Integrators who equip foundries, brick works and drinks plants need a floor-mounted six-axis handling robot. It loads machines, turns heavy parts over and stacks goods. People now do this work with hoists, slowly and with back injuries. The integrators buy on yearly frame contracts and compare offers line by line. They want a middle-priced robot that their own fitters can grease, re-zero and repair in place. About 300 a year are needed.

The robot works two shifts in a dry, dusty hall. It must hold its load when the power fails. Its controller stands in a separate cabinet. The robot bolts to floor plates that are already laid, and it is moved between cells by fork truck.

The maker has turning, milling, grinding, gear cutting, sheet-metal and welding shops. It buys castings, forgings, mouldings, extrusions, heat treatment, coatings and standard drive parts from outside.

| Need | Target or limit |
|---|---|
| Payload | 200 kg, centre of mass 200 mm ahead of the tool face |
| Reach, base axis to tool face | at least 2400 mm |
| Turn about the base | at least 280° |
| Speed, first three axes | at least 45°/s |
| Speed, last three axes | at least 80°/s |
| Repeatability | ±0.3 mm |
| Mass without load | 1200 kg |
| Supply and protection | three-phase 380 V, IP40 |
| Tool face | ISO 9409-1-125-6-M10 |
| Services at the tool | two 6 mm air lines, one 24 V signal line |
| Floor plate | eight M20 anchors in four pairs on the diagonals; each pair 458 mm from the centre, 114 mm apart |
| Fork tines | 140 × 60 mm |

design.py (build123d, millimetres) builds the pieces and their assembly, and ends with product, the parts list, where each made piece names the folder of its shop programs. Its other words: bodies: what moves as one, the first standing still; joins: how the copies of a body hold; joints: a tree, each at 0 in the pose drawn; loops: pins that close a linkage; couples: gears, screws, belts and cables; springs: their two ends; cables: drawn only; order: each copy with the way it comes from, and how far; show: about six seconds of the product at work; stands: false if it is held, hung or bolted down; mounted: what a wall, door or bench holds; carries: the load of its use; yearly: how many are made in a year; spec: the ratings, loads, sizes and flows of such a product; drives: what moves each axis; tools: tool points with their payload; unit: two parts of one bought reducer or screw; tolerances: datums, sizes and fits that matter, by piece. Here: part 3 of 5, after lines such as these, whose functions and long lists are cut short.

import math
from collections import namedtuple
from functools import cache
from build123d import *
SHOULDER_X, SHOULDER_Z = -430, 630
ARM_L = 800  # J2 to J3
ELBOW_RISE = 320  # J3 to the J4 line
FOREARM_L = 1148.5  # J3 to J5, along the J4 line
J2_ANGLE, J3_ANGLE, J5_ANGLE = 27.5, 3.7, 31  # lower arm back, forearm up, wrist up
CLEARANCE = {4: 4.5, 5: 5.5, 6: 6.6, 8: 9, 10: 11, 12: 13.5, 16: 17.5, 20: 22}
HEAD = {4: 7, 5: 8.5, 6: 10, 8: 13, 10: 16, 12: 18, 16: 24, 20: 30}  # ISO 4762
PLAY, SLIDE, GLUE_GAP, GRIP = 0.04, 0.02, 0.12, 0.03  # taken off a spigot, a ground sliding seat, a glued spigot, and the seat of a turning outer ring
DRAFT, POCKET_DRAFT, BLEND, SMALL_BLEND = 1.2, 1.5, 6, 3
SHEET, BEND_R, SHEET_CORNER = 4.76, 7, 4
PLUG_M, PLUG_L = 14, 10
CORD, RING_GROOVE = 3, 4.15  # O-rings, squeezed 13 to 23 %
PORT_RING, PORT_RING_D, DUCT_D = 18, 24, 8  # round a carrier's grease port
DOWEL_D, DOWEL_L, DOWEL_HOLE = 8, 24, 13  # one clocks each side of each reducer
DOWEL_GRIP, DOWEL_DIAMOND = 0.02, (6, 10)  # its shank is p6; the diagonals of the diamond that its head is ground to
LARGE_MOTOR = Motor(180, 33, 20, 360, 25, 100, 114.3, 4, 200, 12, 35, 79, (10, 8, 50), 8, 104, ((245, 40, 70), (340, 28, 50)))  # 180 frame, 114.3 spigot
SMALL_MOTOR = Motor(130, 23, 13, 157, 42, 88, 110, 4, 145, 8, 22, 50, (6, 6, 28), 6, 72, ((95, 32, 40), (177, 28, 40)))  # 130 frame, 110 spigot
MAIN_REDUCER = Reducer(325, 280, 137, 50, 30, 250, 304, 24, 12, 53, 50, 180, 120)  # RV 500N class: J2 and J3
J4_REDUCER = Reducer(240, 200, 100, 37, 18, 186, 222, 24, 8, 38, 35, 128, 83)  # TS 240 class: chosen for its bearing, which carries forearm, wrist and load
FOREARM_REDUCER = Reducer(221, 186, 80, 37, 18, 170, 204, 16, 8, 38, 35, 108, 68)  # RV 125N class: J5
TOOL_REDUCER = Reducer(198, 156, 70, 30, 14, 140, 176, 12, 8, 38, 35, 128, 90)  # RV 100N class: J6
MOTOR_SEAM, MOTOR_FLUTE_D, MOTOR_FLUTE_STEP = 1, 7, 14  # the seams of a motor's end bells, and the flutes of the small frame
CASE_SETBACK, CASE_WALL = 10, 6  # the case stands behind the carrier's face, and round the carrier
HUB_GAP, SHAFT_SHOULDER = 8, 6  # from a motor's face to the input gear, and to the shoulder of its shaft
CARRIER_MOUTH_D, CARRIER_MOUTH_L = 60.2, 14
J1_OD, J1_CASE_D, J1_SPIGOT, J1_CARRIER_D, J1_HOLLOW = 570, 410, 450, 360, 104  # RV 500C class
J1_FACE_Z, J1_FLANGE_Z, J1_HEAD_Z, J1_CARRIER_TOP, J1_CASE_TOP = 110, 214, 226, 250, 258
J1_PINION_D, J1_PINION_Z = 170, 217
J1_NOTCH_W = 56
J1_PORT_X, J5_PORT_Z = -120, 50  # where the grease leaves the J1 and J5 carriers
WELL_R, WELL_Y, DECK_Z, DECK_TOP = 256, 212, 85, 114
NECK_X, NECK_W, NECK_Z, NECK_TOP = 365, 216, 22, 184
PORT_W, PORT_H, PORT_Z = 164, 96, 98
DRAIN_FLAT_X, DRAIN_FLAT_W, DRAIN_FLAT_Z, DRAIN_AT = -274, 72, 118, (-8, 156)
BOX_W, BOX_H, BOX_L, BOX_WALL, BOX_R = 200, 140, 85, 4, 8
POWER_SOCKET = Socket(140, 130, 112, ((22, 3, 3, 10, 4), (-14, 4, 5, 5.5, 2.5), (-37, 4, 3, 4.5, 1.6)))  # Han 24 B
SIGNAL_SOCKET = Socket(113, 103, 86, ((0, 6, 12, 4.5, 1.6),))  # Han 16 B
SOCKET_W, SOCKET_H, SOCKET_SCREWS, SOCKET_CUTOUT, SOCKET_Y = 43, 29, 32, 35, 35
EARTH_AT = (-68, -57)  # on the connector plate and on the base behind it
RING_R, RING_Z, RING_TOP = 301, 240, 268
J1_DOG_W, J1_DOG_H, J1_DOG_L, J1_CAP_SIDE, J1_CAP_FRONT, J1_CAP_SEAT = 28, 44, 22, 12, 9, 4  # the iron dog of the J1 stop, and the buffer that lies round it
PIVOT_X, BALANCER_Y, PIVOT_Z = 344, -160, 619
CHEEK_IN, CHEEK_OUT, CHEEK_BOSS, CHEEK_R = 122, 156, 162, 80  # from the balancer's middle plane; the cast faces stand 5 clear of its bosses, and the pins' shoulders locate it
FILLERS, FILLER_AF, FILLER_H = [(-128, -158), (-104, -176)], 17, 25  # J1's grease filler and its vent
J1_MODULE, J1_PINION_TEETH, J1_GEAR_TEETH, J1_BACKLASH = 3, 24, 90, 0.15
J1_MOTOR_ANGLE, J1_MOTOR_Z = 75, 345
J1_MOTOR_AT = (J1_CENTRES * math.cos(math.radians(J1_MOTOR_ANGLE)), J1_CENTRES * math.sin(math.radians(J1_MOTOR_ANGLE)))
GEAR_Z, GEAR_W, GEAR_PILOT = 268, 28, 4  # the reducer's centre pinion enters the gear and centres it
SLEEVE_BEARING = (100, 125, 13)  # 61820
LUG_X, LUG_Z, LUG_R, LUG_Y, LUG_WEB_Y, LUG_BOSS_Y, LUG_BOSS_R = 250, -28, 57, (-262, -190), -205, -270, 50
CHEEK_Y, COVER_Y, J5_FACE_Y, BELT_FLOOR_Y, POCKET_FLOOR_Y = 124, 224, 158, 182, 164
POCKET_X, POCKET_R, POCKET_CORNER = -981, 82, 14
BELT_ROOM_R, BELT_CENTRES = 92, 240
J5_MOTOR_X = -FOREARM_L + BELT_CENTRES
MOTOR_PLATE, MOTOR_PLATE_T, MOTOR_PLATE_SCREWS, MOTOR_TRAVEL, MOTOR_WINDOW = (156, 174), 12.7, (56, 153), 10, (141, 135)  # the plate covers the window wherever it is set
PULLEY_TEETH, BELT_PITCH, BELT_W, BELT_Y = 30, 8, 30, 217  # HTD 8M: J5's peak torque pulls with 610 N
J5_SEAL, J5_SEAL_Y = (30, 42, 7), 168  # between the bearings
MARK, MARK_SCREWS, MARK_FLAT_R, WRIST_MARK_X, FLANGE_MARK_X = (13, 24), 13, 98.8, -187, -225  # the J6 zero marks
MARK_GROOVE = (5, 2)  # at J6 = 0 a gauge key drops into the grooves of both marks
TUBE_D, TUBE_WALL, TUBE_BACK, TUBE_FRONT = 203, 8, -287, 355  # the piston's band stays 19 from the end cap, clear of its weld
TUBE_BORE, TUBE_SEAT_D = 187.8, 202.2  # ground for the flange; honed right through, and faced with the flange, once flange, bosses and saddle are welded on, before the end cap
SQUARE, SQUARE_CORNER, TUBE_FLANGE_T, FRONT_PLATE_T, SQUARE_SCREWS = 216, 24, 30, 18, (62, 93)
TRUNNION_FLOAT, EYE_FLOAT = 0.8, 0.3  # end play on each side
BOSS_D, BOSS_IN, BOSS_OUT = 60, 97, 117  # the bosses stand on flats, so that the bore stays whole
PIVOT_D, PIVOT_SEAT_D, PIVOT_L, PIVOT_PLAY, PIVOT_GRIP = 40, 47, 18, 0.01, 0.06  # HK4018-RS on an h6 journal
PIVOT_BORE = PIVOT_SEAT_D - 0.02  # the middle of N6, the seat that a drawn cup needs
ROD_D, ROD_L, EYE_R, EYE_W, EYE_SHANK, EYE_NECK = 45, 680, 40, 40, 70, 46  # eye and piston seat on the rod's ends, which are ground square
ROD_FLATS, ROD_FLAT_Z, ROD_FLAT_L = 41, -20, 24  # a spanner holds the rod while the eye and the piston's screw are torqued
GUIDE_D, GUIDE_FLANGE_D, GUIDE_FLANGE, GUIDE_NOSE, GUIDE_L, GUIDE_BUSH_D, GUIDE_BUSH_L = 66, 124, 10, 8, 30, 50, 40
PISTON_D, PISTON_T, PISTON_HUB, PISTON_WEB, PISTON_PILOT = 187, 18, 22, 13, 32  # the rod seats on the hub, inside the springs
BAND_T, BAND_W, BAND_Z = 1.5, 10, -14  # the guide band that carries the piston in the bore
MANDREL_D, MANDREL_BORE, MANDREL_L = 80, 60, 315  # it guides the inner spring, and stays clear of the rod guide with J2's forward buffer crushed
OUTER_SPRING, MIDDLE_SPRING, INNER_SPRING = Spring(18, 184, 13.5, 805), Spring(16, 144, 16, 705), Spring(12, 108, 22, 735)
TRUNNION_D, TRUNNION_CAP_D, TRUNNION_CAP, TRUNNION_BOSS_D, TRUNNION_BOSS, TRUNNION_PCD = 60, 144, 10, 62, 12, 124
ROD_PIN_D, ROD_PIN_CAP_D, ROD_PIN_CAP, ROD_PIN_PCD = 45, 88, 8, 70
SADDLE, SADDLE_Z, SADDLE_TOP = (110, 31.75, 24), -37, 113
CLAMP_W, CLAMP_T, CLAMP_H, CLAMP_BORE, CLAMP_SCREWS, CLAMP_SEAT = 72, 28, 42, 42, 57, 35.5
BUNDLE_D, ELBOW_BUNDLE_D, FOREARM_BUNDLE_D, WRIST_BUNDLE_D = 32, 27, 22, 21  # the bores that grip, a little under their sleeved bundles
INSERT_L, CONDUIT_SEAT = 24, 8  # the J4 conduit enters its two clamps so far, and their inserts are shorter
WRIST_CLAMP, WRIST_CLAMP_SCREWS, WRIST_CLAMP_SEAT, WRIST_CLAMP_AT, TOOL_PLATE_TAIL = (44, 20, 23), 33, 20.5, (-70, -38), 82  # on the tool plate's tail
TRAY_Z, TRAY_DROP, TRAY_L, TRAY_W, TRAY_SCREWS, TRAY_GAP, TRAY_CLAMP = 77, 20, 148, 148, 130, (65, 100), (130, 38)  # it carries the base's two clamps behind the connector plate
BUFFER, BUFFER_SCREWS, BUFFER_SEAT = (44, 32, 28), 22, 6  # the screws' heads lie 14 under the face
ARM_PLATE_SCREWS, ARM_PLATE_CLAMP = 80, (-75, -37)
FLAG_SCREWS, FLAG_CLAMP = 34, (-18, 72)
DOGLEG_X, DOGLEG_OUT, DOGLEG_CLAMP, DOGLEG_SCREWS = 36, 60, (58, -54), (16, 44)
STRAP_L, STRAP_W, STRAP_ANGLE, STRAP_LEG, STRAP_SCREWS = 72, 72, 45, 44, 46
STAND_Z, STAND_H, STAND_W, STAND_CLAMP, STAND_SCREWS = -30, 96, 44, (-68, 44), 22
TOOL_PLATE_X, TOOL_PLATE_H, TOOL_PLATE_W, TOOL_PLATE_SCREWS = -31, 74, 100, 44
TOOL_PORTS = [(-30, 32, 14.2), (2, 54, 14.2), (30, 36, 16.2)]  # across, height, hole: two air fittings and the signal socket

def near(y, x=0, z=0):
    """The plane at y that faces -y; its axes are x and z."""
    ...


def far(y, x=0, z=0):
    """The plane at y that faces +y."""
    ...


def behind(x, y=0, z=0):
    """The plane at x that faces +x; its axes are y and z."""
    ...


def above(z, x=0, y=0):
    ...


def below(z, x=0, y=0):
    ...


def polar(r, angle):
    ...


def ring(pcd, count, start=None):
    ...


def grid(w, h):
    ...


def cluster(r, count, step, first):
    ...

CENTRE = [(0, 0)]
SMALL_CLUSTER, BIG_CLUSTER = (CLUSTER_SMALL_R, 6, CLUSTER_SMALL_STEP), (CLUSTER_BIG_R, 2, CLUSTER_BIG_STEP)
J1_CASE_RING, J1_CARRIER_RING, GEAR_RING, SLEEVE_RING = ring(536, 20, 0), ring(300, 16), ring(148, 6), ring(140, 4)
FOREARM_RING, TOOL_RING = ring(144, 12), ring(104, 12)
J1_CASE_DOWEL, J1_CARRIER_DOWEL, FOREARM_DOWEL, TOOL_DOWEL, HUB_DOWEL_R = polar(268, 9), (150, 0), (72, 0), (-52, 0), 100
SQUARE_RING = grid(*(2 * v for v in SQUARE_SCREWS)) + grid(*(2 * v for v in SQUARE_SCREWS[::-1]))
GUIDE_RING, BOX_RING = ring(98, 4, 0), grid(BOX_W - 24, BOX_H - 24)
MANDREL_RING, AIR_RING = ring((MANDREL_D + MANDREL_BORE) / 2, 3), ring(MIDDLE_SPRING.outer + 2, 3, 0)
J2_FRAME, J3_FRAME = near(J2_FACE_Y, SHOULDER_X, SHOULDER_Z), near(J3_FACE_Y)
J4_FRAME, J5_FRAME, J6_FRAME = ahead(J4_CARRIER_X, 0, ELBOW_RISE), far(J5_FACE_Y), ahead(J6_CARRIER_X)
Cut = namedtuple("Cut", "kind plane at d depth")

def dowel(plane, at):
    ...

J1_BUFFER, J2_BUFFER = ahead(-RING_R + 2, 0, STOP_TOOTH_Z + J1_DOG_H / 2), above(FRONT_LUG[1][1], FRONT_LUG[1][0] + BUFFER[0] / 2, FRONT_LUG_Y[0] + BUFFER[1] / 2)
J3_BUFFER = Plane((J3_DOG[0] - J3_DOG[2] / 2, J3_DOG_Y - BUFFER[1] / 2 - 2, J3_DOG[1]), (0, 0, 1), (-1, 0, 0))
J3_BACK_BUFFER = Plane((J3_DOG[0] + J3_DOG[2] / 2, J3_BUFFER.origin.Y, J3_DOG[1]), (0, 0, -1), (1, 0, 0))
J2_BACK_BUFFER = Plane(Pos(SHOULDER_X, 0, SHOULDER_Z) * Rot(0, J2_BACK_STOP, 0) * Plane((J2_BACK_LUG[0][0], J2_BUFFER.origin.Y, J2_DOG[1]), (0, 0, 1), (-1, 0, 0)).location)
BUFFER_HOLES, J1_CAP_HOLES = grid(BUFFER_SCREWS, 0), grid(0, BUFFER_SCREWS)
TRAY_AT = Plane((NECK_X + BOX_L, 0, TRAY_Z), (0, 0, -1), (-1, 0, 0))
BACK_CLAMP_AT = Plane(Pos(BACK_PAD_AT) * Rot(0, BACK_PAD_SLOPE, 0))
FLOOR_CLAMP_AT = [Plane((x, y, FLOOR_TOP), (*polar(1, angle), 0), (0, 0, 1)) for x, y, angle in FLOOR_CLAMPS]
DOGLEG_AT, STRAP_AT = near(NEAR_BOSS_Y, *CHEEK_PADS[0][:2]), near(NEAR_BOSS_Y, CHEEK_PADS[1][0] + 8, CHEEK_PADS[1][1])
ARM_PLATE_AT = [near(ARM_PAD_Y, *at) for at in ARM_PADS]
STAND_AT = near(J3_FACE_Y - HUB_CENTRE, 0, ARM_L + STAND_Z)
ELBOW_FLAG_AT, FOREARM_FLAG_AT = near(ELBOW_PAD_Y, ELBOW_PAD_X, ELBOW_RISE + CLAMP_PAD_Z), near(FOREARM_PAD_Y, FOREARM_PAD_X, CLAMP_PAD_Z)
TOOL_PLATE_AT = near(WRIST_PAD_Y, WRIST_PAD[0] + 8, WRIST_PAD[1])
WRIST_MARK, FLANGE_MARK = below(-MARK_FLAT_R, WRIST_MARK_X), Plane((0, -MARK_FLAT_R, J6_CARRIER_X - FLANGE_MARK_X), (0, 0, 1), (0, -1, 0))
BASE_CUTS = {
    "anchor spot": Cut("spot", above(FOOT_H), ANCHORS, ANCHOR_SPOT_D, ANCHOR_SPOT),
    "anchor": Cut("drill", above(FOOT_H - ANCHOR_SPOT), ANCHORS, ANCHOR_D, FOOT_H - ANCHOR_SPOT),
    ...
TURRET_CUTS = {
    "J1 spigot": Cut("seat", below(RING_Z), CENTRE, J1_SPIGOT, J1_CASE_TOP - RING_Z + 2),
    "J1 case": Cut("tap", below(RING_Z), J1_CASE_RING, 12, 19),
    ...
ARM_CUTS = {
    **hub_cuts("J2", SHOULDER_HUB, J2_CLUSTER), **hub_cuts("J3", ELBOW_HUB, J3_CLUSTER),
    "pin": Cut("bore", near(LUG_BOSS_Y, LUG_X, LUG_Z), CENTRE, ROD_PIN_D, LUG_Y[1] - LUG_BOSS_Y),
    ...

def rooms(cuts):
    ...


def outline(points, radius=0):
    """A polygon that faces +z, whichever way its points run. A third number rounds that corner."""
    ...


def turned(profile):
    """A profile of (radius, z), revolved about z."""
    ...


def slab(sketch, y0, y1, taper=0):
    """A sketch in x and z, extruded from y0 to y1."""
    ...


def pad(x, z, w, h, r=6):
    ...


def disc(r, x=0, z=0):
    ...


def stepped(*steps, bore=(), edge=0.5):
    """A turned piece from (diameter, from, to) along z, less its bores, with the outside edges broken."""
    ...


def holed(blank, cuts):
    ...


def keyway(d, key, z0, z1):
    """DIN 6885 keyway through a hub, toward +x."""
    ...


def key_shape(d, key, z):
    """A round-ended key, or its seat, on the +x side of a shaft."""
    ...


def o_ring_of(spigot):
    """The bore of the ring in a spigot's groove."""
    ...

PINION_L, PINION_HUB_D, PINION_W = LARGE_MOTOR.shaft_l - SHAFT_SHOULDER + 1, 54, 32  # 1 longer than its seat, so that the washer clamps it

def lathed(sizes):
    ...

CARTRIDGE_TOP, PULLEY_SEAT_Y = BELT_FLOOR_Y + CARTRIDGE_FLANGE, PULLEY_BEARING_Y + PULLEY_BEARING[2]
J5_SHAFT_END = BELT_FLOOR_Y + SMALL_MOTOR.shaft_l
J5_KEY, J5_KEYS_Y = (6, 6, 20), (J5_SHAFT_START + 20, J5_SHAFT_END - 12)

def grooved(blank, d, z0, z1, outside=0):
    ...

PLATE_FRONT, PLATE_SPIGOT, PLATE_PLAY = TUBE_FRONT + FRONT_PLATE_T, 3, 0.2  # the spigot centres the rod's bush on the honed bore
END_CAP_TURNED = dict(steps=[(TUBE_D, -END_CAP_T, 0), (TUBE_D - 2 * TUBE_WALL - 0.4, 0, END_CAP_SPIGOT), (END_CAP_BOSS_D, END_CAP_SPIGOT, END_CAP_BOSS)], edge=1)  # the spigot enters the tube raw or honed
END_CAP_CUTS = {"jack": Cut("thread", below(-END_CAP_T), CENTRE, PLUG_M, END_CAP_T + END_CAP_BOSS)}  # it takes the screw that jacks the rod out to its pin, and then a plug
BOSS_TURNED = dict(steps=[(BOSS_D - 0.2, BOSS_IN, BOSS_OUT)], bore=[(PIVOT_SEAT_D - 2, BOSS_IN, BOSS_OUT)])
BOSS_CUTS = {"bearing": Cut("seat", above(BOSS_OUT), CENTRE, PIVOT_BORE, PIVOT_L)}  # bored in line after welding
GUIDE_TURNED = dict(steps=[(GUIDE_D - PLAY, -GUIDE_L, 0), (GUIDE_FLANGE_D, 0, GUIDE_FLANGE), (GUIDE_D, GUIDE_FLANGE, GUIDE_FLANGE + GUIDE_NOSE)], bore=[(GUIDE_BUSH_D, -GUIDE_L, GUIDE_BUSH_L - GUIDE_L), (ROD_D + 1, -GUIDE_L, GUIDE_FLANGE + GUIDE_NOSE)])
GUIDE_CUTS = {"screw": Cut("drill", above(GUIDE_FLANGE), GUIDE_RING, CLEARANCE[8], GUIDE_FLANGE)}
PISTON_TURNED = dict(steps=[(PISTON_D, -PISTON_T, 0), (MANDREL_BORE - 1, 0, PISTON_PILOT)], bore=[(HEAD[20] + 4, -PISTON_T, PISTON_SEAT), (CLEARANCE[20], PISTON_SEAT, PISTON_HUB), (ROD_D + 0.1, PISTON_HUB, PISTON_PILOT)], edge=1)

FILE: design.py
BAND_GROOVE = (TUBE_BORE - 2 * BAND_T, BAND_Z, BAND_Z + BAND_W)
PISTON_CUTS = {"spot": Cut("spot", below(-PISTON_T), MANDREL_RING, 10, 7), "screw": Cut("drill", below(7 - PISTON_T), MANDREL_RING, CLEARANCE[5], PISTON_T - 7), "air": Cut("drill", below(-PISTON_T), AIR_RING, DUCT_D, PISTON_T)}
MANDREL_CUTS = {"screw": Cut("tap", below(0), MANDREL_RING, 5, 17)}
TUBE_CUTS = {side: Cut("spot", plane, CENTRE, BOSS_D, TUBE_D / 2 - BOSS_IN) for side, plane in (("-Y", near(-TUBE_D / 2)), ("+Y", far(TUBE_D / 2)))}
ROD_CUTS = {"eye": Cut("tap", above(0), CENTRE, 20, 38), "piston": Cut("tap", below(-ROD_L), CENTRE, 20, 38)}
EYE_CUTS = {"bearing": Cut("bore", near(-EYE_W / 2), CENTRE, PIVOT_BORE, EYE_W), "stud": Cut("tap", below(-EYE_SHANK), CENTRE, 20, 34)}
SQUARE_BLANK_D = 276
TUBE_FLANGE_TURNED = dict(steps=[(SQUARE_BLANK_D, -TUBE_FLANGE_T, 0)], bore=[(TUBE_SEAT_D + 0.4, -TUBE_FLANGE_T, 0)], edge=1)
TUBE_FLANGE_CUTS = {"plate": Cut("tap", above(0), SQUARE_RING, 10, 20)}
FRONT_PLATE_TURNED = dict(steps=[(TUBE_BORE - PLATE_PLAY, -PLATE_SPIGOT, 0), (SQUARE_BLANK_D, 0, FRONT_PLATE_T)], bore=[(GUIDE_D, -PLATE_SPIGOT, FRONT_PLATE_T)], edge=1)
FRONT_PLATE_CUTS = {"flange": Cut("drill", above(FRONT_PLATE_T), SQUARE_RING, CLEARANCE[10], FRONT_PLATE_T), "guide": Cut("tap", above(FRONT_PLATE_T), GUIDE_RING, 8, 14)}
SADDLE_CUTS = {"eye": Cut("thread", above(SADDLE_TOP), grid(SADDLE[0] - 24, 0), 8, SADDLE[2] + 1)}
# Pins have their origin under the cap; z points outward.
TRUNNION_L = CHEEK_BOSS - BOSS_IN - 1
TRUNNION_TURNED = dict(steps=[(PIVOT_D - PIVOT_PLAY, -TRUNNION_L, BOSS_OUT + TRUNNION_FLOAT - CHEEK_BOSS), (TRUNNION_D - PLAY, BOSS_OUT + TRUNNION_FLOAT - CHEEK_BOSS, 0), (TRUNNION_CAP_D, 0, TRUNNION_CAP), (TRUNNION_BOSS_D, TRUNNION_CAP, TRUNNION_CAP + TRUNNION_BOSS)], edge=1)
TRUNNION_CUTS = {"screw": Cut("drill", above(TRUNNION_CAP), ring(TRUNNION_PCD, 4, 0), CLEARANCE[8], TRUNNION_CAP), "jack": Cut("thread", above(TRUNNION_CAP), ring(TRUNNION_PCD, 4), 6, TRUNNION_CAP)}
PIN_STEP, PIN_CLIP = LUG_BOSS_Y - BALANCER_Y + EYE_W / 2 + EYE_FLOAT, LUG_BOSS_Y - BALANCER_Y - EYE_W / 2 - EYE_FLOAT
ROD_PIN_TURNED = dict(steps=[(PIVOT_D - PIVOT_PLAY, PIN_CLIP - 7, PIN_STEP), (ROD_PIN_D - PLAY, PIN_STEP, 0), (ROD_PIN_CAP_D, 0, ROD_PIN_CAP)], edge=1)
ROD_PIN_GROOVE = (37.5, PIN_CLIP - 1.85, PIN_CLIP)  # DIN 471, 40 shaft
ROD_PIN_CUTS = {"screw": Cut("drill", above(ROD_PIN_CAP), ring(ROD_PIN_PCD, 4, 0), CLEARANCE[8], ROD_PIN_CAP), "jack": Cut("thread", above(ROD_PIN_CAP), ring(ROD_PIN_PCD, 4), 6, ROD_PIN_CAP)}
SQUARE_OUTLINE = [p for k in range(4) for x, y in ((SQUARE / 2, SQUARE / 2 - SQUARE_CORNER), (SQUARE / 2 - SQUARE_CORNER, SQUARE / 2)) for p in [((x, y), (-y, x), (-x, -y), (y, -x))[k]]]
SQUARE_R = 16


def make_balancer_tube():
    seat = TUBE_FRONT - TUBE_FLANGE_T
    return holed(stepped((TUBE_D, TUBE_BACK, seat), (TUBE_SEAT_D, seat, TUBE_FRONT), bore=[(TUBE_BORE, TUBE_BACK, TUBE_FRONT)], edge=0), TUBE_CUTS)


def make_end_cap():
    return holed(lathed(END_CAP_TURNED), END_CAP_CUTS)


def make_trunnion_boss():
    return holed(lathed(BOSS_TURNED), BOSS_CUTS)


def squared(sizes, cuts):
    with BuildPart() as plate:
        add(holed(lathed(sizes), cuts))
        extrude(outline(SQUARE_OUTLINE, SQUARE_R), TUBE_FLANGE_T + 1, both=True, mode=Mode.INTERSECT)
    return plate.part


def make_tube_flange():
    return squared(TUBE_FLANGE_TURNED, TUBE_FLANGE_CUTS)


def make_front_plate():
    return squared(FRONT_PLATE_TURNED, FRONT_PLATE_CUTS)


def saddle_outline():
    with BuildSketch() as saddle:
        with Locations((0, SADDLE_TOP)):
            Rectangle(SADDLE[0], SADDLE[2], align=(Align.CENTER, Align.MAX))
        Circle(TUBE_D / 2, mode=Mode.SUBTRACT)
    return saddle.sketch


def make_lifting_saddle():
    return holed(slab(saddle_outline(), -SADDLE[1] / 2, SADDLE[1] / 2), SADDLE_CUTS)


def make_rod_guide():
    return holed(lathed(GUIDE_TURNED), GUIDE_CUTS)


def make_piston():
    return holed(grooved(lathed(PISTON_TURNED), *BAND_GROOVE, outside=TUBE_BORE), PISTON_CUTS)


def make_spring_guide():
    return holed(stepped((MANDREL_D, 0, MANDREL_L), bore=[(MANDREL_BORE, 0, MANDREL_L)], edge=0), MANDREL_CUTS)


def rod_flat(side):
    return Plane((side * ROD_FLATS / 2, 0, ROD_FLAT_Z), (0, 0, 1), (side, 0, 0)) * pad(0, 0, ROD_FLAT_L, ROD_D, 7)


def make_pull_rod():
    with BuildPart() as rod:
        add(holed(stepped((ROD_D, -ROD_L, 0), edge=0), ROD_CUTS))
        for side in (-1, 1):
            extrude(rod_flat(side), ROD_D - ROD_FLATS, mode=Mode.SUBTRACT)
    return rod.part


def eye_outline():
    with BuildSketch() as eye:
        Circle(EYE_R)
        Rectangle(EYE_NECK, EYE_SHANK, align=(Align.CENTER, Align.MAX))
        fillet(eye.vertices().filter_by(lambda v: -EYE_SHANK + 1 < v.Y < -1), 12)
    return eye.sketch


def make_rod_eye():
    return holed(slab(eye_outline(), -EYE_W / 2, EYE_W / 2), EYE_CUTS)


def make_trunnion_pin():
    return holed(lathed(TRUNNION_TURNED), TRUNNION_CUTS)


def make_rod_pin():
    return holed(grooved(lathed(ROD_PIN_TURNED), *ROD_PIN_GROOVE, outside=ROD_PIN_D), ROD_PIN_CUTS)


def spring_tube(spring):  # neighbours are of opposite hands, so that they cannot mesh, and all are greased; each is drawn as its envelope
    return stepped((spring.outer, 0, SPRING_L), bore=[(spring.outer - 2 * spring.wire, 0, SPRING_L)], edge=0)


def make_outer_spring():
    return spring_tube(OUTER_SPRING)


def make_middle_spring():
    return spring_tube(MIDDLE_SPRING)


def make_inner_spring():
    return spring_tube(INNER_SPRING)


# ================================================================ moulded
def make_j1_buffer():
    """A U that lies round the turret's dog: either leg is squeezed between dog and stop, and the screws only keep it on."""
    front = J1_DOG_L + J1_CAP_FRONT
    with BuildPart() as buffer:
        Box(J1_DOG_W + 2 * J1_CAP_SIDE, J1_DOG_H, front, align=(Align.CENTER, Align.CENTER, Align.MIN))
        fillet(buffer.edges().filter_by(Axis.Y).group_by(Axis.Z)[-1], BLEND)
        Box(J1_DOG_W + 0.4, J1_DOG_H, J1_DOG_L, align=(Align.CENTER, Align.CENTER, Align.MIN), mode=Mode.SUBTRACT)
        add(rooms({"spot": Cut("spot", above(front), J1_CAP_HOLES, 10, J1_CAP_FRONT - J1_CAP_SEAT), "screw": Cut("drill", above(front), J1_CAP_HOLES, CLEARANCE[5], J1_CAP_FRONT)}), mode=Mode.SUBTRACT)
    return buffer.part


# ================================================================ sheet and section
# A bracket: the middle line of its sheet as (along, height); its outline as (along, across) on the unbent middle line;
# its holes as (along, across, diameter, thread).
Bracket = namedtuple("Bracket", "line edge holes")
MID = SHEET / 2


def clamp_holes(x, y, across=True, apart=CLAMP_SCREWS):
    return [(x + (0 if across else s), y + (s if across else 0), 4, True) for s in (-apart / 2, apart / 2)]


def plain_holes(points, m):
    return [(x, y, CLEARANCE[m], False) for x, y in points]


def legs(bracket):
    """Each straight leg of a bracket: where it starts on the unbent line, its length, and its middle plane with 'along' as x."""
    start, out = bracket.line[0][0], []
    for a, b in zip(bracket.line, bracket.line[1:]):
        way = Vector(b[0] - a[0], 0, b[1] - a[1]).normalized()
        out.append((start, math.dist(a, b), Plane(Vector(a[0], 0, a[1]) - way * start, way, way.cross(Vector(0, 1, 0)))))
        start += math.dist(a, b)
    return out


def bent(bracket):
    with BuildPart() as part:
        with BuildSketch(Plane.XZ):
            with BuildLine():
                FilletPolyline(*bracket.line, radius=BEND_R + MID) if len(bracket.line) > 2 else Line(*bracket.line)
            trace(line_width=SHEET)
        extrude(amount=200, both=True)
        with BuildPart(mode=Mode.INTERSECT):
            for start, length, plane in legs(bracket):
                reach = outline(bracket.edge, SHEET_CORNER) & pad(start + length / 2, 0, length + 2 * SHEET, 400, 1)
                extrude(plane * reach, BEND_R + 1, both=True)
        for start, length, plane in legs(bracket):
            for x, y, d, _ in bracket.holes:
                if start < x < start + length:
                    extrude(plane * disc(d / 2, x, y), SHEET, both=True, mode=Mode.SUBTRACT)
    return part.part


def on_leg(bracket, leg, x, y):
    """A place on the upper face of a leg."""
    return legs(bracket)[leg][2].location * Pos(x, y, MID)


def box_edge(x0, x1, y0, y1):
    return [(x0, y0), (x1, y0), (x1, y1), (x0, y1)]


DOGLEG_TOP, STAND_TOP, STAND_FOOT, TOOL_PLATE_TOP = DOGLEG_OUT - MID, STAND_H - MID, 16, TOOL_PLATE_H - TOOL_PLATE_X - MID
DOGLEG = Bracket([(-24, MID), (DOGLEG_X, MID), (DOGLEG_X, DOGLEG_OUT), (88, DOGLEG_OUT)],
                 [(-24, -30), (DOGLEG_TOP + 46, -30), (DOGLEG_TOP + 46, -92), (DOGLEG_TOP + 88, -92), (DOGLEG_TOP + 88, 30), (-24, 30)],
                 plain_holes(grid(*DOGLEG_SCREWS), 6) + clamp_holes(DOGLEG_TOP + DOGLEG_CLAMP[0], DOGLEG_CLAMP[1]))
STRAP = Bracket([(-14, MID), (STRAP_L, MID), (STRAP_L + polar(STRAP_LEG, STRAP_ANGLE)[0], MID - polar(STRAP_LEG, STRAP_ANGLE)[1])], box_edge(-14, STRAP_L + STRAP_LEG, -STRAP_W / 2, STRAP_W / 2),
                plain_holes(grid(0, STRAP_SCREWS), 8) + clamp_holes(STRAP_L + STRAP_LEG - 18, 0))
STAND = Bracket([(-11, MID), (STAND_FOOT + 3, MID), (STAND_FOOT + 3, STAND_H), (66, STAND_H)],
                [(-11, -STAND_W / 2), (STAND_TOP + 66, -STAND_W / 2), (STAND_TOP + 66, 40 - STAND_CLAMP[0]), (STAND_TOP + 30, 40 - STAND_CLAMP[0]), (STAND_TOP + 30, STAND_W / 2), (-11, STAND_W / 2)],
                plain_holes(grid(0, STAND_SCREWS), 8) + clamp_holes(STAND_TOP + STAND_CLAMP[1], -STAND_CLAMP[0]))
ARM_PLATE = Bracket([(-114, MID), (52, MID)], [(-114, -54), (-36, -54), (-36, -17), (52, -17), (52, 17), (-62, 17), (-62, -6), (-114, -6)],
                    plain_holes(grid(ARM_PLATE_SCREWS, 0), 8) + clamp_holes(*ARM_PLATE_CLAMP, across=False))
FLAG = Bracket([(-36, MID), (20, MID)], [(-20, -34), (20, -34), (20, 30), (0, 42), (0, 112), (-36, 112), (-36, 32), (-20, 22)], plain_holes(grid(0, FLAG_SCREWS), 8) + clamp_holes(*FLAG_CLAMP))
TOOL_PLATE = Bracket([(-TOOL_PLATE_TAIL, MID), (-TOOL_PLATE_X, MID), (-TOOL_PLATE_X, TOOL_PLATE_H)],
                     [(-12, -16), (-TOOL_PLATE_TAIL, -16), (-TOOL_PLATE_TAIL, -60), (-12, -60), (6, -TOOL_PLATE_W / 2), (TOOL_PLATE_TOP, -TOOL_PLATE_W / 2), (TOOL_PLATE_TOP, TOOL_PLATE_W / 2), (-12, TOOL_PLATE_W / 2)],
                     plain_holes(grid(0, TOOL_PLATE_SCREWS), 6) + [(h - TOOL_PLATE_X - MID, -y, d, False) for y, h, d in TOOL_PORTS] + clamp_holes(*WRIST_CLAMP_AT, apart=WRIST_CLAMP_SCREWS))
TRAY_END = TRAY_DROP + TRAY_L - MID
TRAY = Bracket([(-9, MID), (TRAY_DROP, MID), (TRAY_DROP, TRAY_L)],
               [(x, side * y) for side in (-1, 1) for x, y in [(TRAY_DROP + TRAY_GAP[0], TRAY_GAP[1] / 2), (-9, TRAY_GAP[1] / 2), (-9, TRAY_W / 2), (TRAY_END, TRAY_W / 2)][::-side]],
               [(x, y, 5, True) for x, y in grid(0, TRAY_SCREWS)] + [hole for side in (1, -1) for hole in clamp_holes(TRAY_DROP + TRAY_CLAMP[0], side * TRAY_CLAMP[1])])
ZERO_MARK = Bracket([(-MARK[0] / 2, MID), (MARK[0] / 2, MID)], box_edge(-MARK[0] / 2, MARK[0] / 2, -MARK[1] / 2, MARK[1] / 2), plain_holes(grid(0, MARK_SCREWS), 4))
BATTERY, BATTERY_SCREWS, AIR_INLETS = (64, 30, 22), 78, grid(162, 0)
BATTERY_AT = behind(BOX_W / 2, 0, BOX_L / 2)  # outside, on the box's far wall, so that the cell is changed with the robot in place and under power
BOX_CUTS = {"battery": Cut("thread", BATTERY_AT, grid(BATTERY_SCREWS, 0), 4, BOX_WALL), "leads": Cut("drill", BATTERY_AT, CENTRE, 10, BOX_WALL)}
TRAY_HOLES = [(x, TRAY_Z - PORT_Z) for x, _ in grid(TRAY_SCREWS, 0)]
SOCKET_ROWS = [(POWER_SOCKET, SOCKET_Y), (SIGNAL_SOCKET, -SOCKET_Y)]
SOCKET_HOLES = [(x, row + y) for socket, row in SOCKET_ROWS for x, y in grid(socket.screws, SOCKET_SCREWS)]
CONNECTOR_PLATE = Bracket([(-BOX_W / 2, MID), (BOX_W / 2, MID)], box_edge(-BOX_W / 2, BOX_W / 2, -BOX_H / 2, BOX_H / 2),
                          plain_holes(BOX_RING, 6) + plain_holes(TRAY_HOLES, 5) + [(x, y, 4, True) for x, y in SOCKET_HOLES] + [(*EARTH_AT, 4, True)] + [(x, y, TOOL_PORTS[0][2], False) for x, y in AIR_INLETS])
MOTOR_PLATE_CUTS = {"pilot": Cut("bore", below(0), CENTRE, SMALL_MOTOR.spigot, MOTOR_PLATE_T), "screw": Cut("thread", below(0), ring(SMALL_MOTOR.pcd, 4), 8, MOTOR_PLATE_T)}


def make_cheek_dogleg():
    return bent(DOGLEG)


def make_cheek_strap():
    return bent(STRAP)


def make_hub_stand():
    return bent(STAND)


def make_arm_plate():
    return bent(ARM_PLATE)


def make_clamp_flag():
    return bent(FLAG)


def make_tool_plate():
    return bent(TOOL_PLATE)


def make_harness_tray():
    return bent(TRAY)


def mark_groove():
    return above(SHEET - MARK_GROOVE[1]) * SlotCenterToCenter(MARK[0] + 2, MARK_GROOVE[0], mode=Mode.PRIVATE)


def make_zero_mark():
    groove = mark_groove()
    with BuildPart() as mark:
        add(bent(ZERO_MARK))
        extrude(groove, MARK_GROOVE[1], mode=Mode.SUBTRACT)
    return mark.part


def socket_windows():
    return [pad(0, row, socket.cutout, SOCKET_CUTOUT, 2) for socket, row in SOCKET_ROWS]


def make_connector_plate():
    with BuildPart() as plate:
        add(bent(CONNECTOR_PLATE))
        for window in socket_windows():
            extrude(window, SHEET, mode=Mode.SUBTRACT)
    return plate.part


def make_connector_box():
    with BuildPart() as box:
        with BuildSketch():
            RectangleRounded(BOX_W, BOX_H, BOX_R)
            RectangleRounded(BOX_W - 2 * BOX_WALL, BOX_H - 2 * BOX_WALL, BOX_R - BOX_WALL, mode=Mode.SUBTRACT)
        extrude(amount=BOX_L)
        add(rooms(BOX_CUTS), mode=Mode.SUBTRACT)
    return box.part


def motor_plate_outline():
    """The plate slides in its slots to tension the belt."""
    with BuildSketch() as plate:
        RectangleRounded(*MOTOR_PLATE, POCKET_CORNER)
        with Locations(*grid(*MOTOR_PLATE_SCREWS)):
            SlotCenterToCenter(MOTOR_TRAVEL, CLEARANCE[8], mode=Mode.SUBTRACT)
    return plate.sketch


def make_motor_plate():
    with BuildPart() as plate:
        extrude(motor_plate_outline(), MOTOR_PLATE_T)
        add(rooms(MOTOR_PLATE_CUTS), mode=Mode.SUBTRACT)
    return plate.part


# ================================================================ bought units
def motor_rooms(motor):
    """Where magnets and brake lie along the motor, behind its flange."""
    return (-round(0.62 * motor.body), -motor.flange - 8), (-motor.body + 10, -round(0.7 * motor.body))


def motor_plug(motor, at, d, length):
    """A round socket with its plug and gland, on the +x side."""
    with BuildPart() as plug:
        with Locations(behind(motor.side / 2 - 20, 0, -at)):
            with Locations((0, 0, 26)):
                Box(d + 4, d + 4, 30, align=(Align.CENTER, Align.CENTER, Align.MAX))
            add(stepped((d - 4, 26, 32), (d, 32, 20 + 0.7 * length), (d - 9, 20 + 0.7 * length, 20 + length), edge=1))
    return plug.part


@cache
def make_motor_stator(motor):
    magnets, brake = motor_rooms(motor)
    with BuildPart() as stator:
        extrude(pad(0, 0, motor.side, motor.side, motor.notch / 3), -motor.flange)
        with BuildSketch() as section:
            Rectangle(motor.side, motor.side)
            with GridLocations(motor.side, motor.side, 2, 2):
                RectangleRounded(2 * motor.notch, 2 * motor.notch, motor.notch / 3, mode=Mode.SUBTRACT)
            fillet(section.vertices().filter_by(lambda v: max(abs(v.X), abs(v.Y)) > motor.side / 2 - 0.1), 3)
        extrude(amount=-motor.body)
        bells = (-motor.flange - motor.notch / 2, motor.notch - motor.body)
        with BuildSketch(*map(above, bells)):
            Rectangle(motor.side + 2, motor.side + 2)
            Rectangle(motor.side - 2 * MOTOR_SEAM, motor.side - 2 * MOTOR_SEAM, mode=Mode.SUBTRACT)
        extrude(amount=MOTOR_SEAM, mode=Mode.SUBTRACT)
        if motor is SMALL_MOTOR:
            with BuildSketch(above(bells[1])):
                with GridLocations(MOTOR_FLUTE_STEP, motor.side, 5, 2):
                    Circle(MOTOR_FLUTE_D / 2)
            extrude(amount=bells[0] - bells[1], mode=Mode.SUBTRACT)
            with BuildSketch(below(-motor.body)):  # the heads of the tie bolts
                with PolarLocations(motor.cap_d / 2 + 7, 4, 45):
                    Circle(HEAD[5] / 2)
            extrude(amount=3)
        add(stepped((motor.spigot - PLAY, -1, motor.pilot)))
        add([motor_plug(motor, *plug) for plug in motor.plugs if plug[0] < motor.body])
        add(stepped((motor.shaft + 5.1, -motor.body, motor.pilot), (motor.rotor + 2, magnets[0] - 1, magnets[1] + 1), (motor.rotor + 10, *brake), edge=0), mode=Mode.SUBTRACT)
        add(rooms({"flange": Cut("drill", above(0), ring(motor.pcd, 4), CLEARANCE[motor.m], motor.flange)}), mode=Mode.SUBTRACT)
    return stator.part


@cache
def make_motor_rotor(motor):
    magnets, brake = motor_rooms(motor)
    with BuildPart() as rotor:
        add(stepped((motor.shaft - 0.02, SHAFT_SHOULDER, motor.shaft_l), (motor.shaft + 5, -motor.body - 6, SHAFT_SHOULDER), (motor.rotor, *magnets), (motor.rotor - 10, brake[1] - 12, brake[1] - 7), (motor.cap_d - 40, -motor.body - 9, -motor.body - 6)))
        add(key_shape(motor.shaft, motor.key, motor.shaft_l - 3 - motor.key[2] / 2))
        add(stepped((motor.end_m, motor.shaft_l - 20, motor.shaft_l), edge=0), mode=Mode.SUBTRACT)
    return rotor.part


@cache
def make_motor_brake(motor):
    z0, z1 = motor_rooms(motor)[1]
    return stepped((motor.rotor + 10, z0, z1), bore=[(motor.shaft + 8, z0, z1), (motor.rotor - 6, z1 - 12.3, z1 - 6.7)], edge=0)


@cache
def make_motor_encoder(motor):
    with BuildPart() as encoder:
        add(stepped((motor.cap_d, -motor.body - motor.cap, -motor.body), edge=3))
        add([motor_plug(motor, *plug) for plug in motor.plugs if plug[0] > motor.body])
        add(stepped((motor.cap_d - 36, -motor.body - 11, -motor.body), edge=0), mode=Mode.SUBTRACT)
    return encoder.part


def carrier_holes(unit):
    """The tapped holes in a carrier's face: (points, thread, depth)."""
    if unit is MAIN_REDUCER:
        return [(cluster(*SMALL_CLUSTER, 0), 12, 28), (cluster(*BIG_CLUSTER, 0), 16, 28)]
    return [(TOOL_RING if unit is TOOL_REDUCER else FOREARM_RING, 10, 24)]


def carrier_dowel(unit):
    return polar(HUB_DOWEL_R, 60) if unit is MAIN_REDUCER else TOOL_DOWEL if unit is TOOL_REDUCER else FOREARM_DOWEL


def waist(unit):
    return -0.7 * unit.length, -0.4 * unit.length


@cache
def make_reducer_case(unit):
    back = -unit.nose - unit.flange
    with BuildPart() as case:
        add(stepped((unit.spigot - PLAY, -unit.length, back), (unit.od, back, -unit.nose), (unit.carrier + 2 * CASE_WALL, -unit.nose, -CASE_SETBACK), edge=1))
        add(stepped((unit.hollow, -unit.length, 0), (unit.carrier + 0.1, 1.5 - unit.length, waist(unit)[0]), (unit.carrier - 11.9, *waist(unit)), (unit.carrier + 0.1, waist(unit)[1], 0), edge=0), mode=Mode.SUBTRACT)
        add(stepped((unit.od, back - 9, back - 4.8), bore=[(o_ring_of(unit.spigot), back - 9, back - 4.8)], edge=0), mode=Mode.SUBTRACT)
        add(rooms({"flange": Cut("drill", above(-unit.nose), ring(unit.pcd, unit.screws), CLEARANCE[unit.m], unit.flange),
                   "dowel": Cut("pin", above(-unit.nose), [(unit.pcd / 2, 0)], DOWEL_D, unit.flange)}), mode=Mode.SUBTRACT)
    return case.part


@cache
def make_reducer_carrier(unit):
    z0, z1 = waist(unit)
    with BuildPart() as carrier:
        add(stepped((unit.carrier - PLAY, -unit.length + 2, z0 - 0.05), (unit.carrier - 12, z0 - 0.05, z1 + 0.05), (unit.carrier - PLAY, z1 + 0.05, 0), bore=[(unit.hollow, -unit.length, 0), (CARRIER_MOUTH_D, -CARRIER_MOUTH_L, 0)]))
        add(rooms({m: Cut("drill", above(0), at, m, depth) for at, m, depth in carrier_holes(unit)} | {"dowel": dowel(above(0), carrier_dowel(unit))}), mode=Mode.SUBTRACT)
        if unit is FOREARM_REDUCER:
            extrude(disc(DUCT_D / 2 + 1, 0, -J5_PORT_Z), -unit.length, mode=Mode.SUBTRACT)
    return carrier.part


@cache
def make_input_gear(unit, motor):
    """The reducer's own pinion, with its mouth on z = 0; it slides on the motor's shaft up to its web."""
    socket = motor.shaft_l - HUB_GAP
    with BuildPart() as gear:
        add(stepped((unit.hub, 0, unit.gear_l), bore=[(motor.shaft, 0, socket), (CLEARANCE[motor.end_m], socket, socket + 8), (HEAD[motor.end_m] + 6, socket + 8, unit.gear_l)]))
        add(keyway(motor.shaft, motor.key, 0, socket), mode=Mode.SUBTRACT)
    return gear.part


def make_j1_case():
    with BuildPart() as case:
        add(stepped((J1_CASE_D, DECK_TOP + 4, J1_FLANGE_Z), (J1_OD, J1_FLANGE_Z, RING_Z), (J1_SPIGOT - PLAY, RING_Z, J1_CASE_TOP), edge=1))
        add(stepped((J1_CARRIER_D + 0.1, 0, 160), (J1_CARRIER_D - 19.9, 160, 200), (J1_CARRIER_D + 0.1, 200, J1_CASE_TOP), edge=0), mode=Mode.SUBTRACT)
        add(stepped((J1_OD, RING_Z + 4.8, RING_Z + 9), bore=[(o_ring_of(J1_SPIGOT), RING_Z + 4.8, RING_Z + 9)], edge=0), mode=Mode.SUBTRACT)
        with BuildSketch(above(J1_FLANGE_Z)):
            with PolarLocations(J1_OD / 2, len(J1_CASE_RING)):
                RectangleRounded(J1_NOTCH_W + 8, J1_NOTCH_W, 12)
        extrude(amount=J1_HEAD_Z - J1_FLANGE_Z, mode=Mode.SUBTRACT)
        add(rooms({"flange": Cut("drill", above(RING_Z), J1_CASE_RING, CLEARANCE[12], RING_Z - J1_HEAD_Z), "dowel": Cut("pin", below(J1_FLANGE_Z), [J1_CASE_DOWEL], DOWEL_D, RING_Z - J1_FLANGE_Z)}), mode=Mode.SUBTRACT)
    return case.part


def make_j1_carrier():
    blank = stepped((J1_CARRIER_D - PLAY, J1_FACE_Z, 159.95), (J1_CARRIER_D - 20, 159.95, 200.05), (J1_CARRIER_D - PLAY, 200.05, J1_CARRIER_TOP), bore=[(J1_HOLLOW, J1_FACE_Z, J1_CARRIER_TOP), (J1_PINION_D + 2, J1_PINION_Z - 1, J1_CARRIER_TOP)])
    face = below(J1_FACE_Z)
    return holed(blank, {"face": Cut("drill", face, J1_CARRIER_RING, 16, 30), "sleeve": Cut("drill", face, SLEEVE_RING, 6, 16), "dowel": dowel(face, J1_CARRIER_DOWEL),
                         "port": Cut("drill", below(J1_FACE_Z, J1_PORT_X, DRAIN_AT[0]), CENTRE, PLUG_M, J1_CARRIER_TOP - J1_FACE_Z)})


def make_j1_centre_pinion():
    top = GEAR_Z + GEAR_PILOT
    blank = stepped((J1_PINION_D - SLIDE, J1_PINION_Z, top), bore=[(SLEEVE_BEARING[1] - GRIP, J1_PINION_Z, J1_PINION_Z + SLEEVE_BEARING[2]), (SLEEVE_BEARING[1] - 9, J1_PINION_Z, top)])
    return holed(blank, {"gear": Cut("drill", above(top), GEAR_RING, 8, 24)})


@cache
def make_bearing_ring(size, outer):
    """One ring of a deep groove ball bearing; the balls are drawn as a band on the inner ring."""
    d, od, w = size
    middle, band = (d + od) / 2, (od - d) / 6
    if outer:
        return stepped((od, 0, w), bore=[(middle + band, 0, w), (middle + 2 * band, w / 3 - 0.02, 2 * w / 3 + 0.02)], edge=0.3)
    return stepped((middle - band, 0, w), (middle + 2 * band - 0.04, w / 3, 2 * w / 3), bore=[(d, 0, w)], edge=0.3)

@cache
def make_shaft_seal(size):
    d, od, w = size
    r, h = d / 2, (od - d) / 2
    shell = [(0.93, 0), (1, 0.1), (1, 0.9), (0.93, 1), (0.76, 1), (0.72, 0.95), (0.72, 0.28)]
    lip = [(0.3, 0.28), (0.25, 0.42), (0.3, 0.56), (0.3, 0.76), (0.36, 0.8), (0.36, 0.88), (0.3, 0.95), (0.23, 0.95), (0, 0.72), (0.205, 0.28), (0.22, 0)]
    return turned([(r + a * h, b * w) for a, b in shell] + [(r + a * w, b * w) for a, b in lip])


@cache
def make_o_ring(bore):
    with BuildPart() as seal:
        Torus((bore + CORD) / 2, CORD / 2)
    return seal.part


@cache
def make_bush(bore, outside, length):
    return stepped((outside, 0, length), bore=[(bore, 0, length)], edge=0.4)


def make_pivot_bearing():  # the thin cup is oversize, and takes its size from the seat; its needles and seal are drawn as a band
    return stepped((PIVOT_BORE + PIVOT_GRIP, 0, PIVOT_L), bore=[(PIVOT_D + 1, 0, 1), (PIVOT_D + SLIDE, 1, PIVOT_L - 1), (PIVOT_D + 1, PIVOT_L - 1, PIVOT_L)], edge=0.3)


def make_circlip(inside, outside, t=1.75):
    with BuildPart() as clip:
        add(stepped((outside, 0, t), bore=[(inside, 0, t)], edge=0))
        Box(outside, 6, 3 * t, align=(Align.MIN, Align.CENTER, Align.CENTER), mode=Mode.SUBTRACT)
    return clip.part


def make_guide_band():
    return make_circlip(BAND_GROOVE[0], TUBE_BORE - PLAY, BAND_W - 0.2)


PULLEY_R, PULLEY_FLANGE = PULLEY_TEETH * BELT_PITCH / (2 * math.pi) - 0.69, 1.5
PULLEY_END_Y = J5_SHAFT_END + 2  # past the shaft, so that the washer clamps the pulley


def make_pulley(flanged):  # the motor's pulley guides the belt; the other has no flanges, so that the belt slides on from the side
    y0, y1 = BELT_Y - BELT_W / 2 - 0.5, BELT_Y + BELT_W / 2 + 0.5
    seat = BELT_FLOOR_Y + SHAFT_SHOULDER if flanged else PULLEY_SEAT_Y
    flanges = [(2 * PULLEY_R + 8, y0 - PULLEY_FLANGE, y0), (2 * PULLEY_R + 8, y1, y1 + PULLEY_FLANGE)] if flanged else []
    with BuildPart() as pulley:
        add(stepped((J5_SEAL[0], seat, PULLEY_END_Y), (2 * PULLEY_R, y0, y1), *flanges, bore=[(SMALL_MOTOR.shaft, seat, PULLEY_END_Y)], edge=0))
        with BuildSketch(above(y0)):
            with PolarLocations(PULLEY_R, PULLEY_TEETH):
                SlotOverall(7.2, 5.2)
        extrude(amount=y1 - y0, mode=Mode.SUBTRACT)
        add(keyway(SMALL_MOTOR.shaft, J5_KEY, seat, PULLEY_END_Y), mode=Mode.SUBTRACT)
    return pulley.part


def make_belt():
    with BuildPart() as belt:
        with BuildSketch(above(BELT_Y - BELT_W / 2, BELT_CENTRES / 2)):
            SlotCenterToCenter(BELT_CENTRES, 2 * PULLEY_R + 5.2)
            SlotCenterToCenter(BELT_CENTRES, 2 * PULLEY_R, mode=Mode.SUBTRACT)
            with GridLocations(BELT_PITCH, 2 * PULLEY_R - 1.6, BELT_CENTRES // BELT_PITCH - 5, 2):
                Circle(2.5)
        extrude(amount=BELT_W)
    return belt.part


def ring_clamp(w, t, h, bore, apart, seat):  # its two halves are drawn as one
    with BuildPart() as clamp:
        with BuildSketch(Plane.XZ):
            Rectangle(w, h, align=(Align.CENTER, Align.MIN))
            with Locations((0, h)):
                Circle(w / 2)
                Circle(bore / 2, mode=Mode.SUBTRACT)
        extrude(amount=t / 2, both=True)
        chamfer(clamp.edges().filter_by(GeomType.CIRCLE).filter_by(lambda e: e.radius < w / 2 - 1), 2)
        add(rooms({"spot": Cut("spot", above(h + w / 2), grid(apart, 0), 8.5, h + w / 2 - seat), "screw": Cut("drill", above(seat), grid(apart, 0), CLEARANCE[4], seat)}), mode=Mode.SUBTRACT)
    return clamp.part


def make_conduit_clamp():
    return ring_clamp(CLAMP_W, CLAMP_T, CLAMP_H, CLAMP_BORE, CLAMP_SCREWS, CLAMP_SEAT)


def make_wrist_clamp():
    return ring_clamp(*WRIST_CLAMP, WRIST_BUNDLE_D, WRIST_CLAMP_SCREWS, WRIST_CLAMP_SEAT)


def make_clamp_insert(bore, length=INSERT_L):
    with BuildPart() as insert:
        with BuildSketch(near(0, 0, CLAMP_H)):
            Circle(CLAMP_BORE / 2 + 0.5)
            Circle(bore / 2, mode=Mode.SUBTRACT)
        extrude(amount=length / 2, both=True)
    return insert.part


def make_buffer():  # its steel foot plate is drawn as one with the block
    with BuildPart() as buffer:
        Box(*BUFFER, align=(Align.CENTER, Align.CENTER, Align.MIN))
        chamfer(buffer.edges().group_by(Axis.Z)[-1], 2)
        add(rooms({"spot": Cut("spot", above(BUFFER[2]), BUFFER_HOLES, 14.5, BUFFER[2] - BUFFER_SEAT), "screw": Cut("drill", above(BUFFER_SEAT), BUFFER_HOLES, CLEARANCE[8], BUFFER_SEAT)}), mode=Mode.SUBTRACT)
    return buffer.part


ELBOW_FITTING = (22, 26)  # from its seat to the hose's axis, and from its own axis to the hose's mouth


def make_hose_elbow():
    high, out = ELBOW_FITTING
    with BuildPart() as elbow:
        add(stepped((PLUG_M, -PLUG_L + 1, 0), (17, 0, high + 8)))
        with BuildSketch():
            RegularPolygon(9.5, 6, major_radius=False)
        extrude(amount=7)
        extrude(behind(0, 0, high) * disc(7.5), out)
        add(stepped((DUCT_D, -PLUG_L, high + 5), edge=0), mode=Mode.SUBTRACT)
        extrude(behind(0, 0, high) * disc(3.5), out, mode=Mode.SUBTRACT)
    return elbow.part


def make_filler():
    with BuildPart() as filler:
        with BuildSketch():
            RegularPolygon(FILLER_AF / 2, 6, major_radius=False)
        extrude(amount=FILLER_H)
        add(stepped((10, -12, 0), edge=0))
        add(stepped((6, -12, FILLER_H), (10, FILLER_H - 19, FILLER_H), edge=0), mode=Mode.SUBTRACT)
    return filler.part


def make_dowel():
    """A diamond pin, half in each piece. The round shank is pressed in; the head bears only on its two lands at +y and -y, and floats along x."""
    shank, head, middle, edge = (DOWEL_D + DOWEL_GRIP) / 2, (DOWEL_D - PLAY) / 2, DOWEL_L / 2, 0.8
    across, along = (size / 2 for size in DOWEL_DIAMOND)
    with BuildPart() as pin:
        add(turned([(0, 0), (shank - edge, 0), (shank, edge), (shank, middle), (head, middle), (head, DOWEL_L - edge), (head - edge, DOWEL_L), (0, DOWEL_L)]))
        with BuildSketch(above(middle)):
            Circle(DOWEL_D)
            add(outline([(across, 0), (0, along), (-across, 0), (0, -along)]), mode=Mode.SUBTRACT)
        extrude(amount=middle, mode=Mode.SUBTRACT)
    return pin.part


SOCKET_FLANGE, SOCKET_TAIL = 5.5, 22


def make_socket(sizes):
    with BuildPart() as socket:
        extrude(pad(0, 0, sizes.length, SOCKET_W, 4), SOCKET_FLANGE)
        extrude(pad(0, 0, sizes.length - 22, SOCKET_W - 4, 4), SOCKET_H)
        extrude(pad(0, 0, sizes.cutout - 1, SOCKET_CUTOUT - 1, 2), -SOCKET_TAIL)
        extrude(above(SOCKET_H) * pad(0, 0, sizes.cutout, SOCKET_CUTOUT, 3), -16, mode=Mode.SUBTRACT)
        for middle, rows, columns, pitch, pin in sizes.fields:
            with Locations(above(SOCKET_H - 16, middle)), GridLocations(pitch, pitch, columns, rows):
                Cylinder(pin / 2, 12, align=(Align.CENTER, Align.CENTER, Align.MIN))
        add(rooms({"screw": Cut("drill", above(SOCKET_FLANGE), grid(sizes.screws, SOCKET_SCREWS), CLEARANCE[4], SOCKET_FLANGE)}), mode=Mode.SUBTRACT)
    return socket.part


def make_socket_lever():
    with BuildPart() as lever:
        with BuildSketch(Plane.YZ):
            add(pad(0, SOCKET_H + 3, SOCKET_W, 40, 4))
            add(pad(0, SOCKET_H - 2, SOCKET_W - 4, 46, 2), mode=Mode.SUBTRACT)
        extrude(amount=7, both=True)
    return lever.part


def make_battery():
    with BuildPart() as battery:
        extrude(pad(0, 0, BATTERY_SCREWS + 12, BATTERY[1], 4), SOCKET_FLANGE)
        extrude(pad(0, 0, *BATTERY[:2], 4), BATTERY[2])
        extrude(above(BATTERY[2] - 5) * (pad(0, 0, *BATTERY[:2], 4) - pad(0, 0, BATTERY[0] - 2, BATTERY[1] - 2, 3)), 1, mode=Mode.SUBTRACT)  # the seam of its lid
        add(rooms({"screw": Cut("drill", above(SOCKET_FLANGE), grid(BATTERY_SCREWS, 0), CLEARANCE[4], SOCKET_FLANGE)}), mode=Mode.SUBTRACT)
    return battery.part


@cache
def make_bulkhead(d):
    """A bulkhead fitting with its collar on z = 0 and its thread toward -z."""
    with BuildPart() as fitting:
        add(stepped((d, -18, 18), (d - 3, 18, 24), bore=[(d - 8, -18, 24)]))
        with BuildSketch():
            RegularPolygon(d / 2 + 2, 6, major_radius=False)
            Circle(d / 2 - 4, mode=Mode.SUBTRACT)
        extrude(amount=5)
    return fitting.part


@cache
def make_bulkhead_nut(d):
    with BuildPart() as nut:
        with BuildSketch():
            RegularPolygon(d / 2 + 2, 6, major_radius=False)
            Circle(d / 2, mode=Mode.SUBTRACT)
        extrude(amount=-4)
    return nut.part


SOCKET_AF = {4: 3, 5: 4, 6: 5, 8: 6, 10: 8, 12: 10, 16: 14, 20: 17}


@cache
def make_screw(m, length):
    """ISO 4762."""
    with BuildPart() as screw:
        add(turned([(0, -length), (m / 2 - 0.5, -length), (m / 2, 0.5 - length), (m / 2, 0), (HEAD[m] / 2, 0), (HEAD[m] / 2, 0.9 * m), (HEAD[m] / 2 - 0.1 * m, m), (0, m)]))
        with BuildSketch(above(m)):
            RegularPolygon(SOCKET_AF[m] / 2, 6, major_radius=False)
        extrude(amount=-0.55 * m, mode=Mode.SUBTRACT)
    return screw.part


def make_grease_plug():
    """DIN 906."""
    with BuildPart() as plug:
        add(stepped((PLUG_M, -PLUG_L, 0)))
        with BuildSketch():
            RegularPolygon(3.5, 6, major_radius=False)
        extrude(amount=-5, mode=Mode.SUBTRACT)
    return plug.part


def make_washer(inside, outside, t):
    return stepped((outside, 0, t), bore=[(inside, 0, t)], edge=0)


def make_key():
    return key_shape(SMALL_MOTOR.shaft, J5_KEY, 0)


def make_stud():
    return stepped((20, -60, 0))


# ================================================================ where the links stand
ARM = Pos(SHOULDER_X, 0, SHOULDER_Z) * Rot(0, J2_ANGLE, 0)
ELBOW = ARM * Pos(0, 0, ARM_L) * Rot(0, J3_ANGLE, 0)
FOREARM = ELBOW * Pos(0, 0, ELBOW_RISE)
WRIST = FOREARM * Pos(-FOREARM_L, 0, 0) * Rot(0, J5_ANGLE, 0)
PIVOT, ROD_PIN = Vector(PIVOT_X, BALANCER_Y, PIVOT_Z), (ARM * Pos(LUG_X, BALANCER_Y, LUG_Z)).position
BALANCER = Plane(PIVOT, Vector(0, 1, 0).cross(ROD_PIN - PIVOT), ROD_PIN - PIVOT).location
EYE = BALANCER * Pos(0, 0, (ROD_PIN - PIVOT).length)
PISTON = EYE * Pos(0, 0, -EYE_SHANK - ROD_L - PISTON_HUB)
SPRING_L = TUBE_FRONT - PLATE_SPIGOT - (ROD_PIN - PIVOT).length + EYE_SHANK + ROD_L + PISTON_HUB
J2, J3, J4, J5, J6 = J2_FRAME.location, ELBOW * J3_FRAME.location, ELBOW * J4_FRAME.location, WRIST * J5_FRAME.location, WRIST * J6_FRAME.location
COAXIAL = [(J2, MAIN_REDUCER, LARGE_MOTOR), (J3, MAIN_REDUCER, LARGE_MOTOR), (J4, J4_REDUCER, SMALL_MOTOR), (J6, TOOL_REDUCER, SMALL_MOTOR)]
M2, M3, M4, M6 = (joint * Pos(0, 0, -unit.motor_at) for joint, unit, _ in COAXIAL)  # the motors' faces
M1 = below(J1_MOTOR_Z, *J1_MOTOR_AT).location
J5_INPUT, J5_DRIVER = FOREARM * far(0, -FOREARM_L).location, FOREARM * far(0, J5_MOTOR_X).location
M5 = J5_DRIVER * Pos(0, 0, BELT_FLOOR_Y)
LARGE_CASES, SMALL_CASES = [M1 * Rot(0, 0, 180), M2, M3 * Rot(0, 0, 180)], [M4 * Rot(0, 0, 90), M5, M6]
GEAR = Pos(0, 0, GEAR_Z) * Rot(0, 0, J1_MOTOR_ANGLE + 180 / J1_GEAR_TEETH)
PINION = Pos(*J1_MOTOR_AT, J1_MOTOR_Z - SHAFT_SHOULDER - PINION_L)
FLIP = Rot(180, 0, 0)
LID = behind(NECK_X + BOX_L, 0, PORT_Z).location
SOCKETS = [LID * Pos(0, row, SHEET) for _, row in SOCKET_ROWS]
STAND_PLACE, TOOL_PLATE_PLACE = ARM * STAND_AT.location * Rot(0, 0, 90), WRIST * TOOL_PLATE_AT.location * Rot(0, 0, 180)
ARM_PLATES, FLAGS = [ARM * at.location for at in ARM_PLATE_AT], [ELBOW * ELBOW_FLAG_AT.location, FOREARM * FOREARM_FLAG_AT.location]
CROSSWISE = Rot(0, 0, 90)
CLAMPS = [
    STRAP_AT.location * on_leg(STRAP, 1, STRAP_L + STRAP_LEG - 18, 0) * CROSSWISE,
    DOGLEG_AT.location * on_leg(DOGLEG, 2, DOGLEG_TOP + DOGLEG_CLAMP[0], DOGLEG_CLAMP[1]) * CROSSWISE,
    *[place * Pos(*ARM_PLATE_CLAMP, SHEET) for place in ARM_PLATES],
    STAND_PLACE * on_leg(STAND, 2, STAND_TOP + STAND_CLAMP[1], -STAND_CLAMP[0]) * CROSSWISE,
    *[place * Pos(*FLAG_CLAMP, SHEET) * CROSSWISE for place in FLAGS],
    *[plane.location for plane in FLOOR_CLAMP_AT],
    *[TRAY_AT.location * on_leg(TRAY, 1, TRAY_DROP + TRAY_CLAMP[0], side * TRAY_CLAMP[1]) * CROSSWISE for side in (1, -1)],
    ELBOW * BACK_CLAMP_AT.location,
]
WRIST_CLAMP_PLACE = TOOL_PLATE_PLACE * Pos(*WRIST_CLAMP_AT, SHEET) * CROSSWISE
BOX = behind(NECK_X, 0, PORT_Z).location
BATTERY_PLACE = BOX * BATTERY_AT.location
BUFFERS = [J2_BUFFER.location, J2_BACK_BUFFER.location, ARM * J3_BUFFER.location, ARM * J3_BACK_BUFFER.location]
HOSE_ELBOWS = [BASE_CUTS["port"].plane.location * Rot(0, 0, 180), BASE_CUTS["hose"].plane.location]
PORTS = [TOOL_PLATE_PLACE * legs(TOOL_PLATE)[1][2].location * Pos(x, y, -MID) * FLIP for x, y, _, _ in TOOL_PLATE.holes[2:2 + len(TOOL_PORTS)]]
AIR_PORTS = [*PORTS[:2], *(LID * Pos(x, y, SHEET) for x, y in AIR_INLETS)]
EARTHS = [LID * Pos(*EARTH_AT) * FLIP, BOX * Pos(*EARTH_AT)]
CARRIER_FACES = [J2, J3, J4, J6]
MARKS = [WRIST * WRIST_MARK.location, J6 * FLANGE_MARK.location]
TRUNNIONS = [TURRET_CUTS[side + " trunnion"].plane.location for side in ("near", "far")]
BOSSES = [BALANCER * near(0).location, BALANCER * far(0).location]
PIVOT_MOUTHS = [*(place * Pos(0, 0, BOSS_OUT) for place in BOSSES), EYE * near(-EYE_W / 2).location, EYE * far(EYE_W / 2).location]
PIN_CAP = ARM * ARM_CUTS["pin"].plane.location
CASE_FRAMES = {"J2": (J2, MAIN_REDUCER), "J3": (J3, MAIN_REDUCER), "J4": (J4, J4_REDUCER), "J5": (J5, FOREARM_REDUCER), "J6": (J6, TOOL_REDUCER)}


def spots(place, points, z=0):
    return [place * Pos(x, y, z) for x, y in points]


def over(link, cut, z=0):
    """Screw seats z over the mouths of a set of holes."""
    return spots(link * cut.plane.location, cut.at, z)
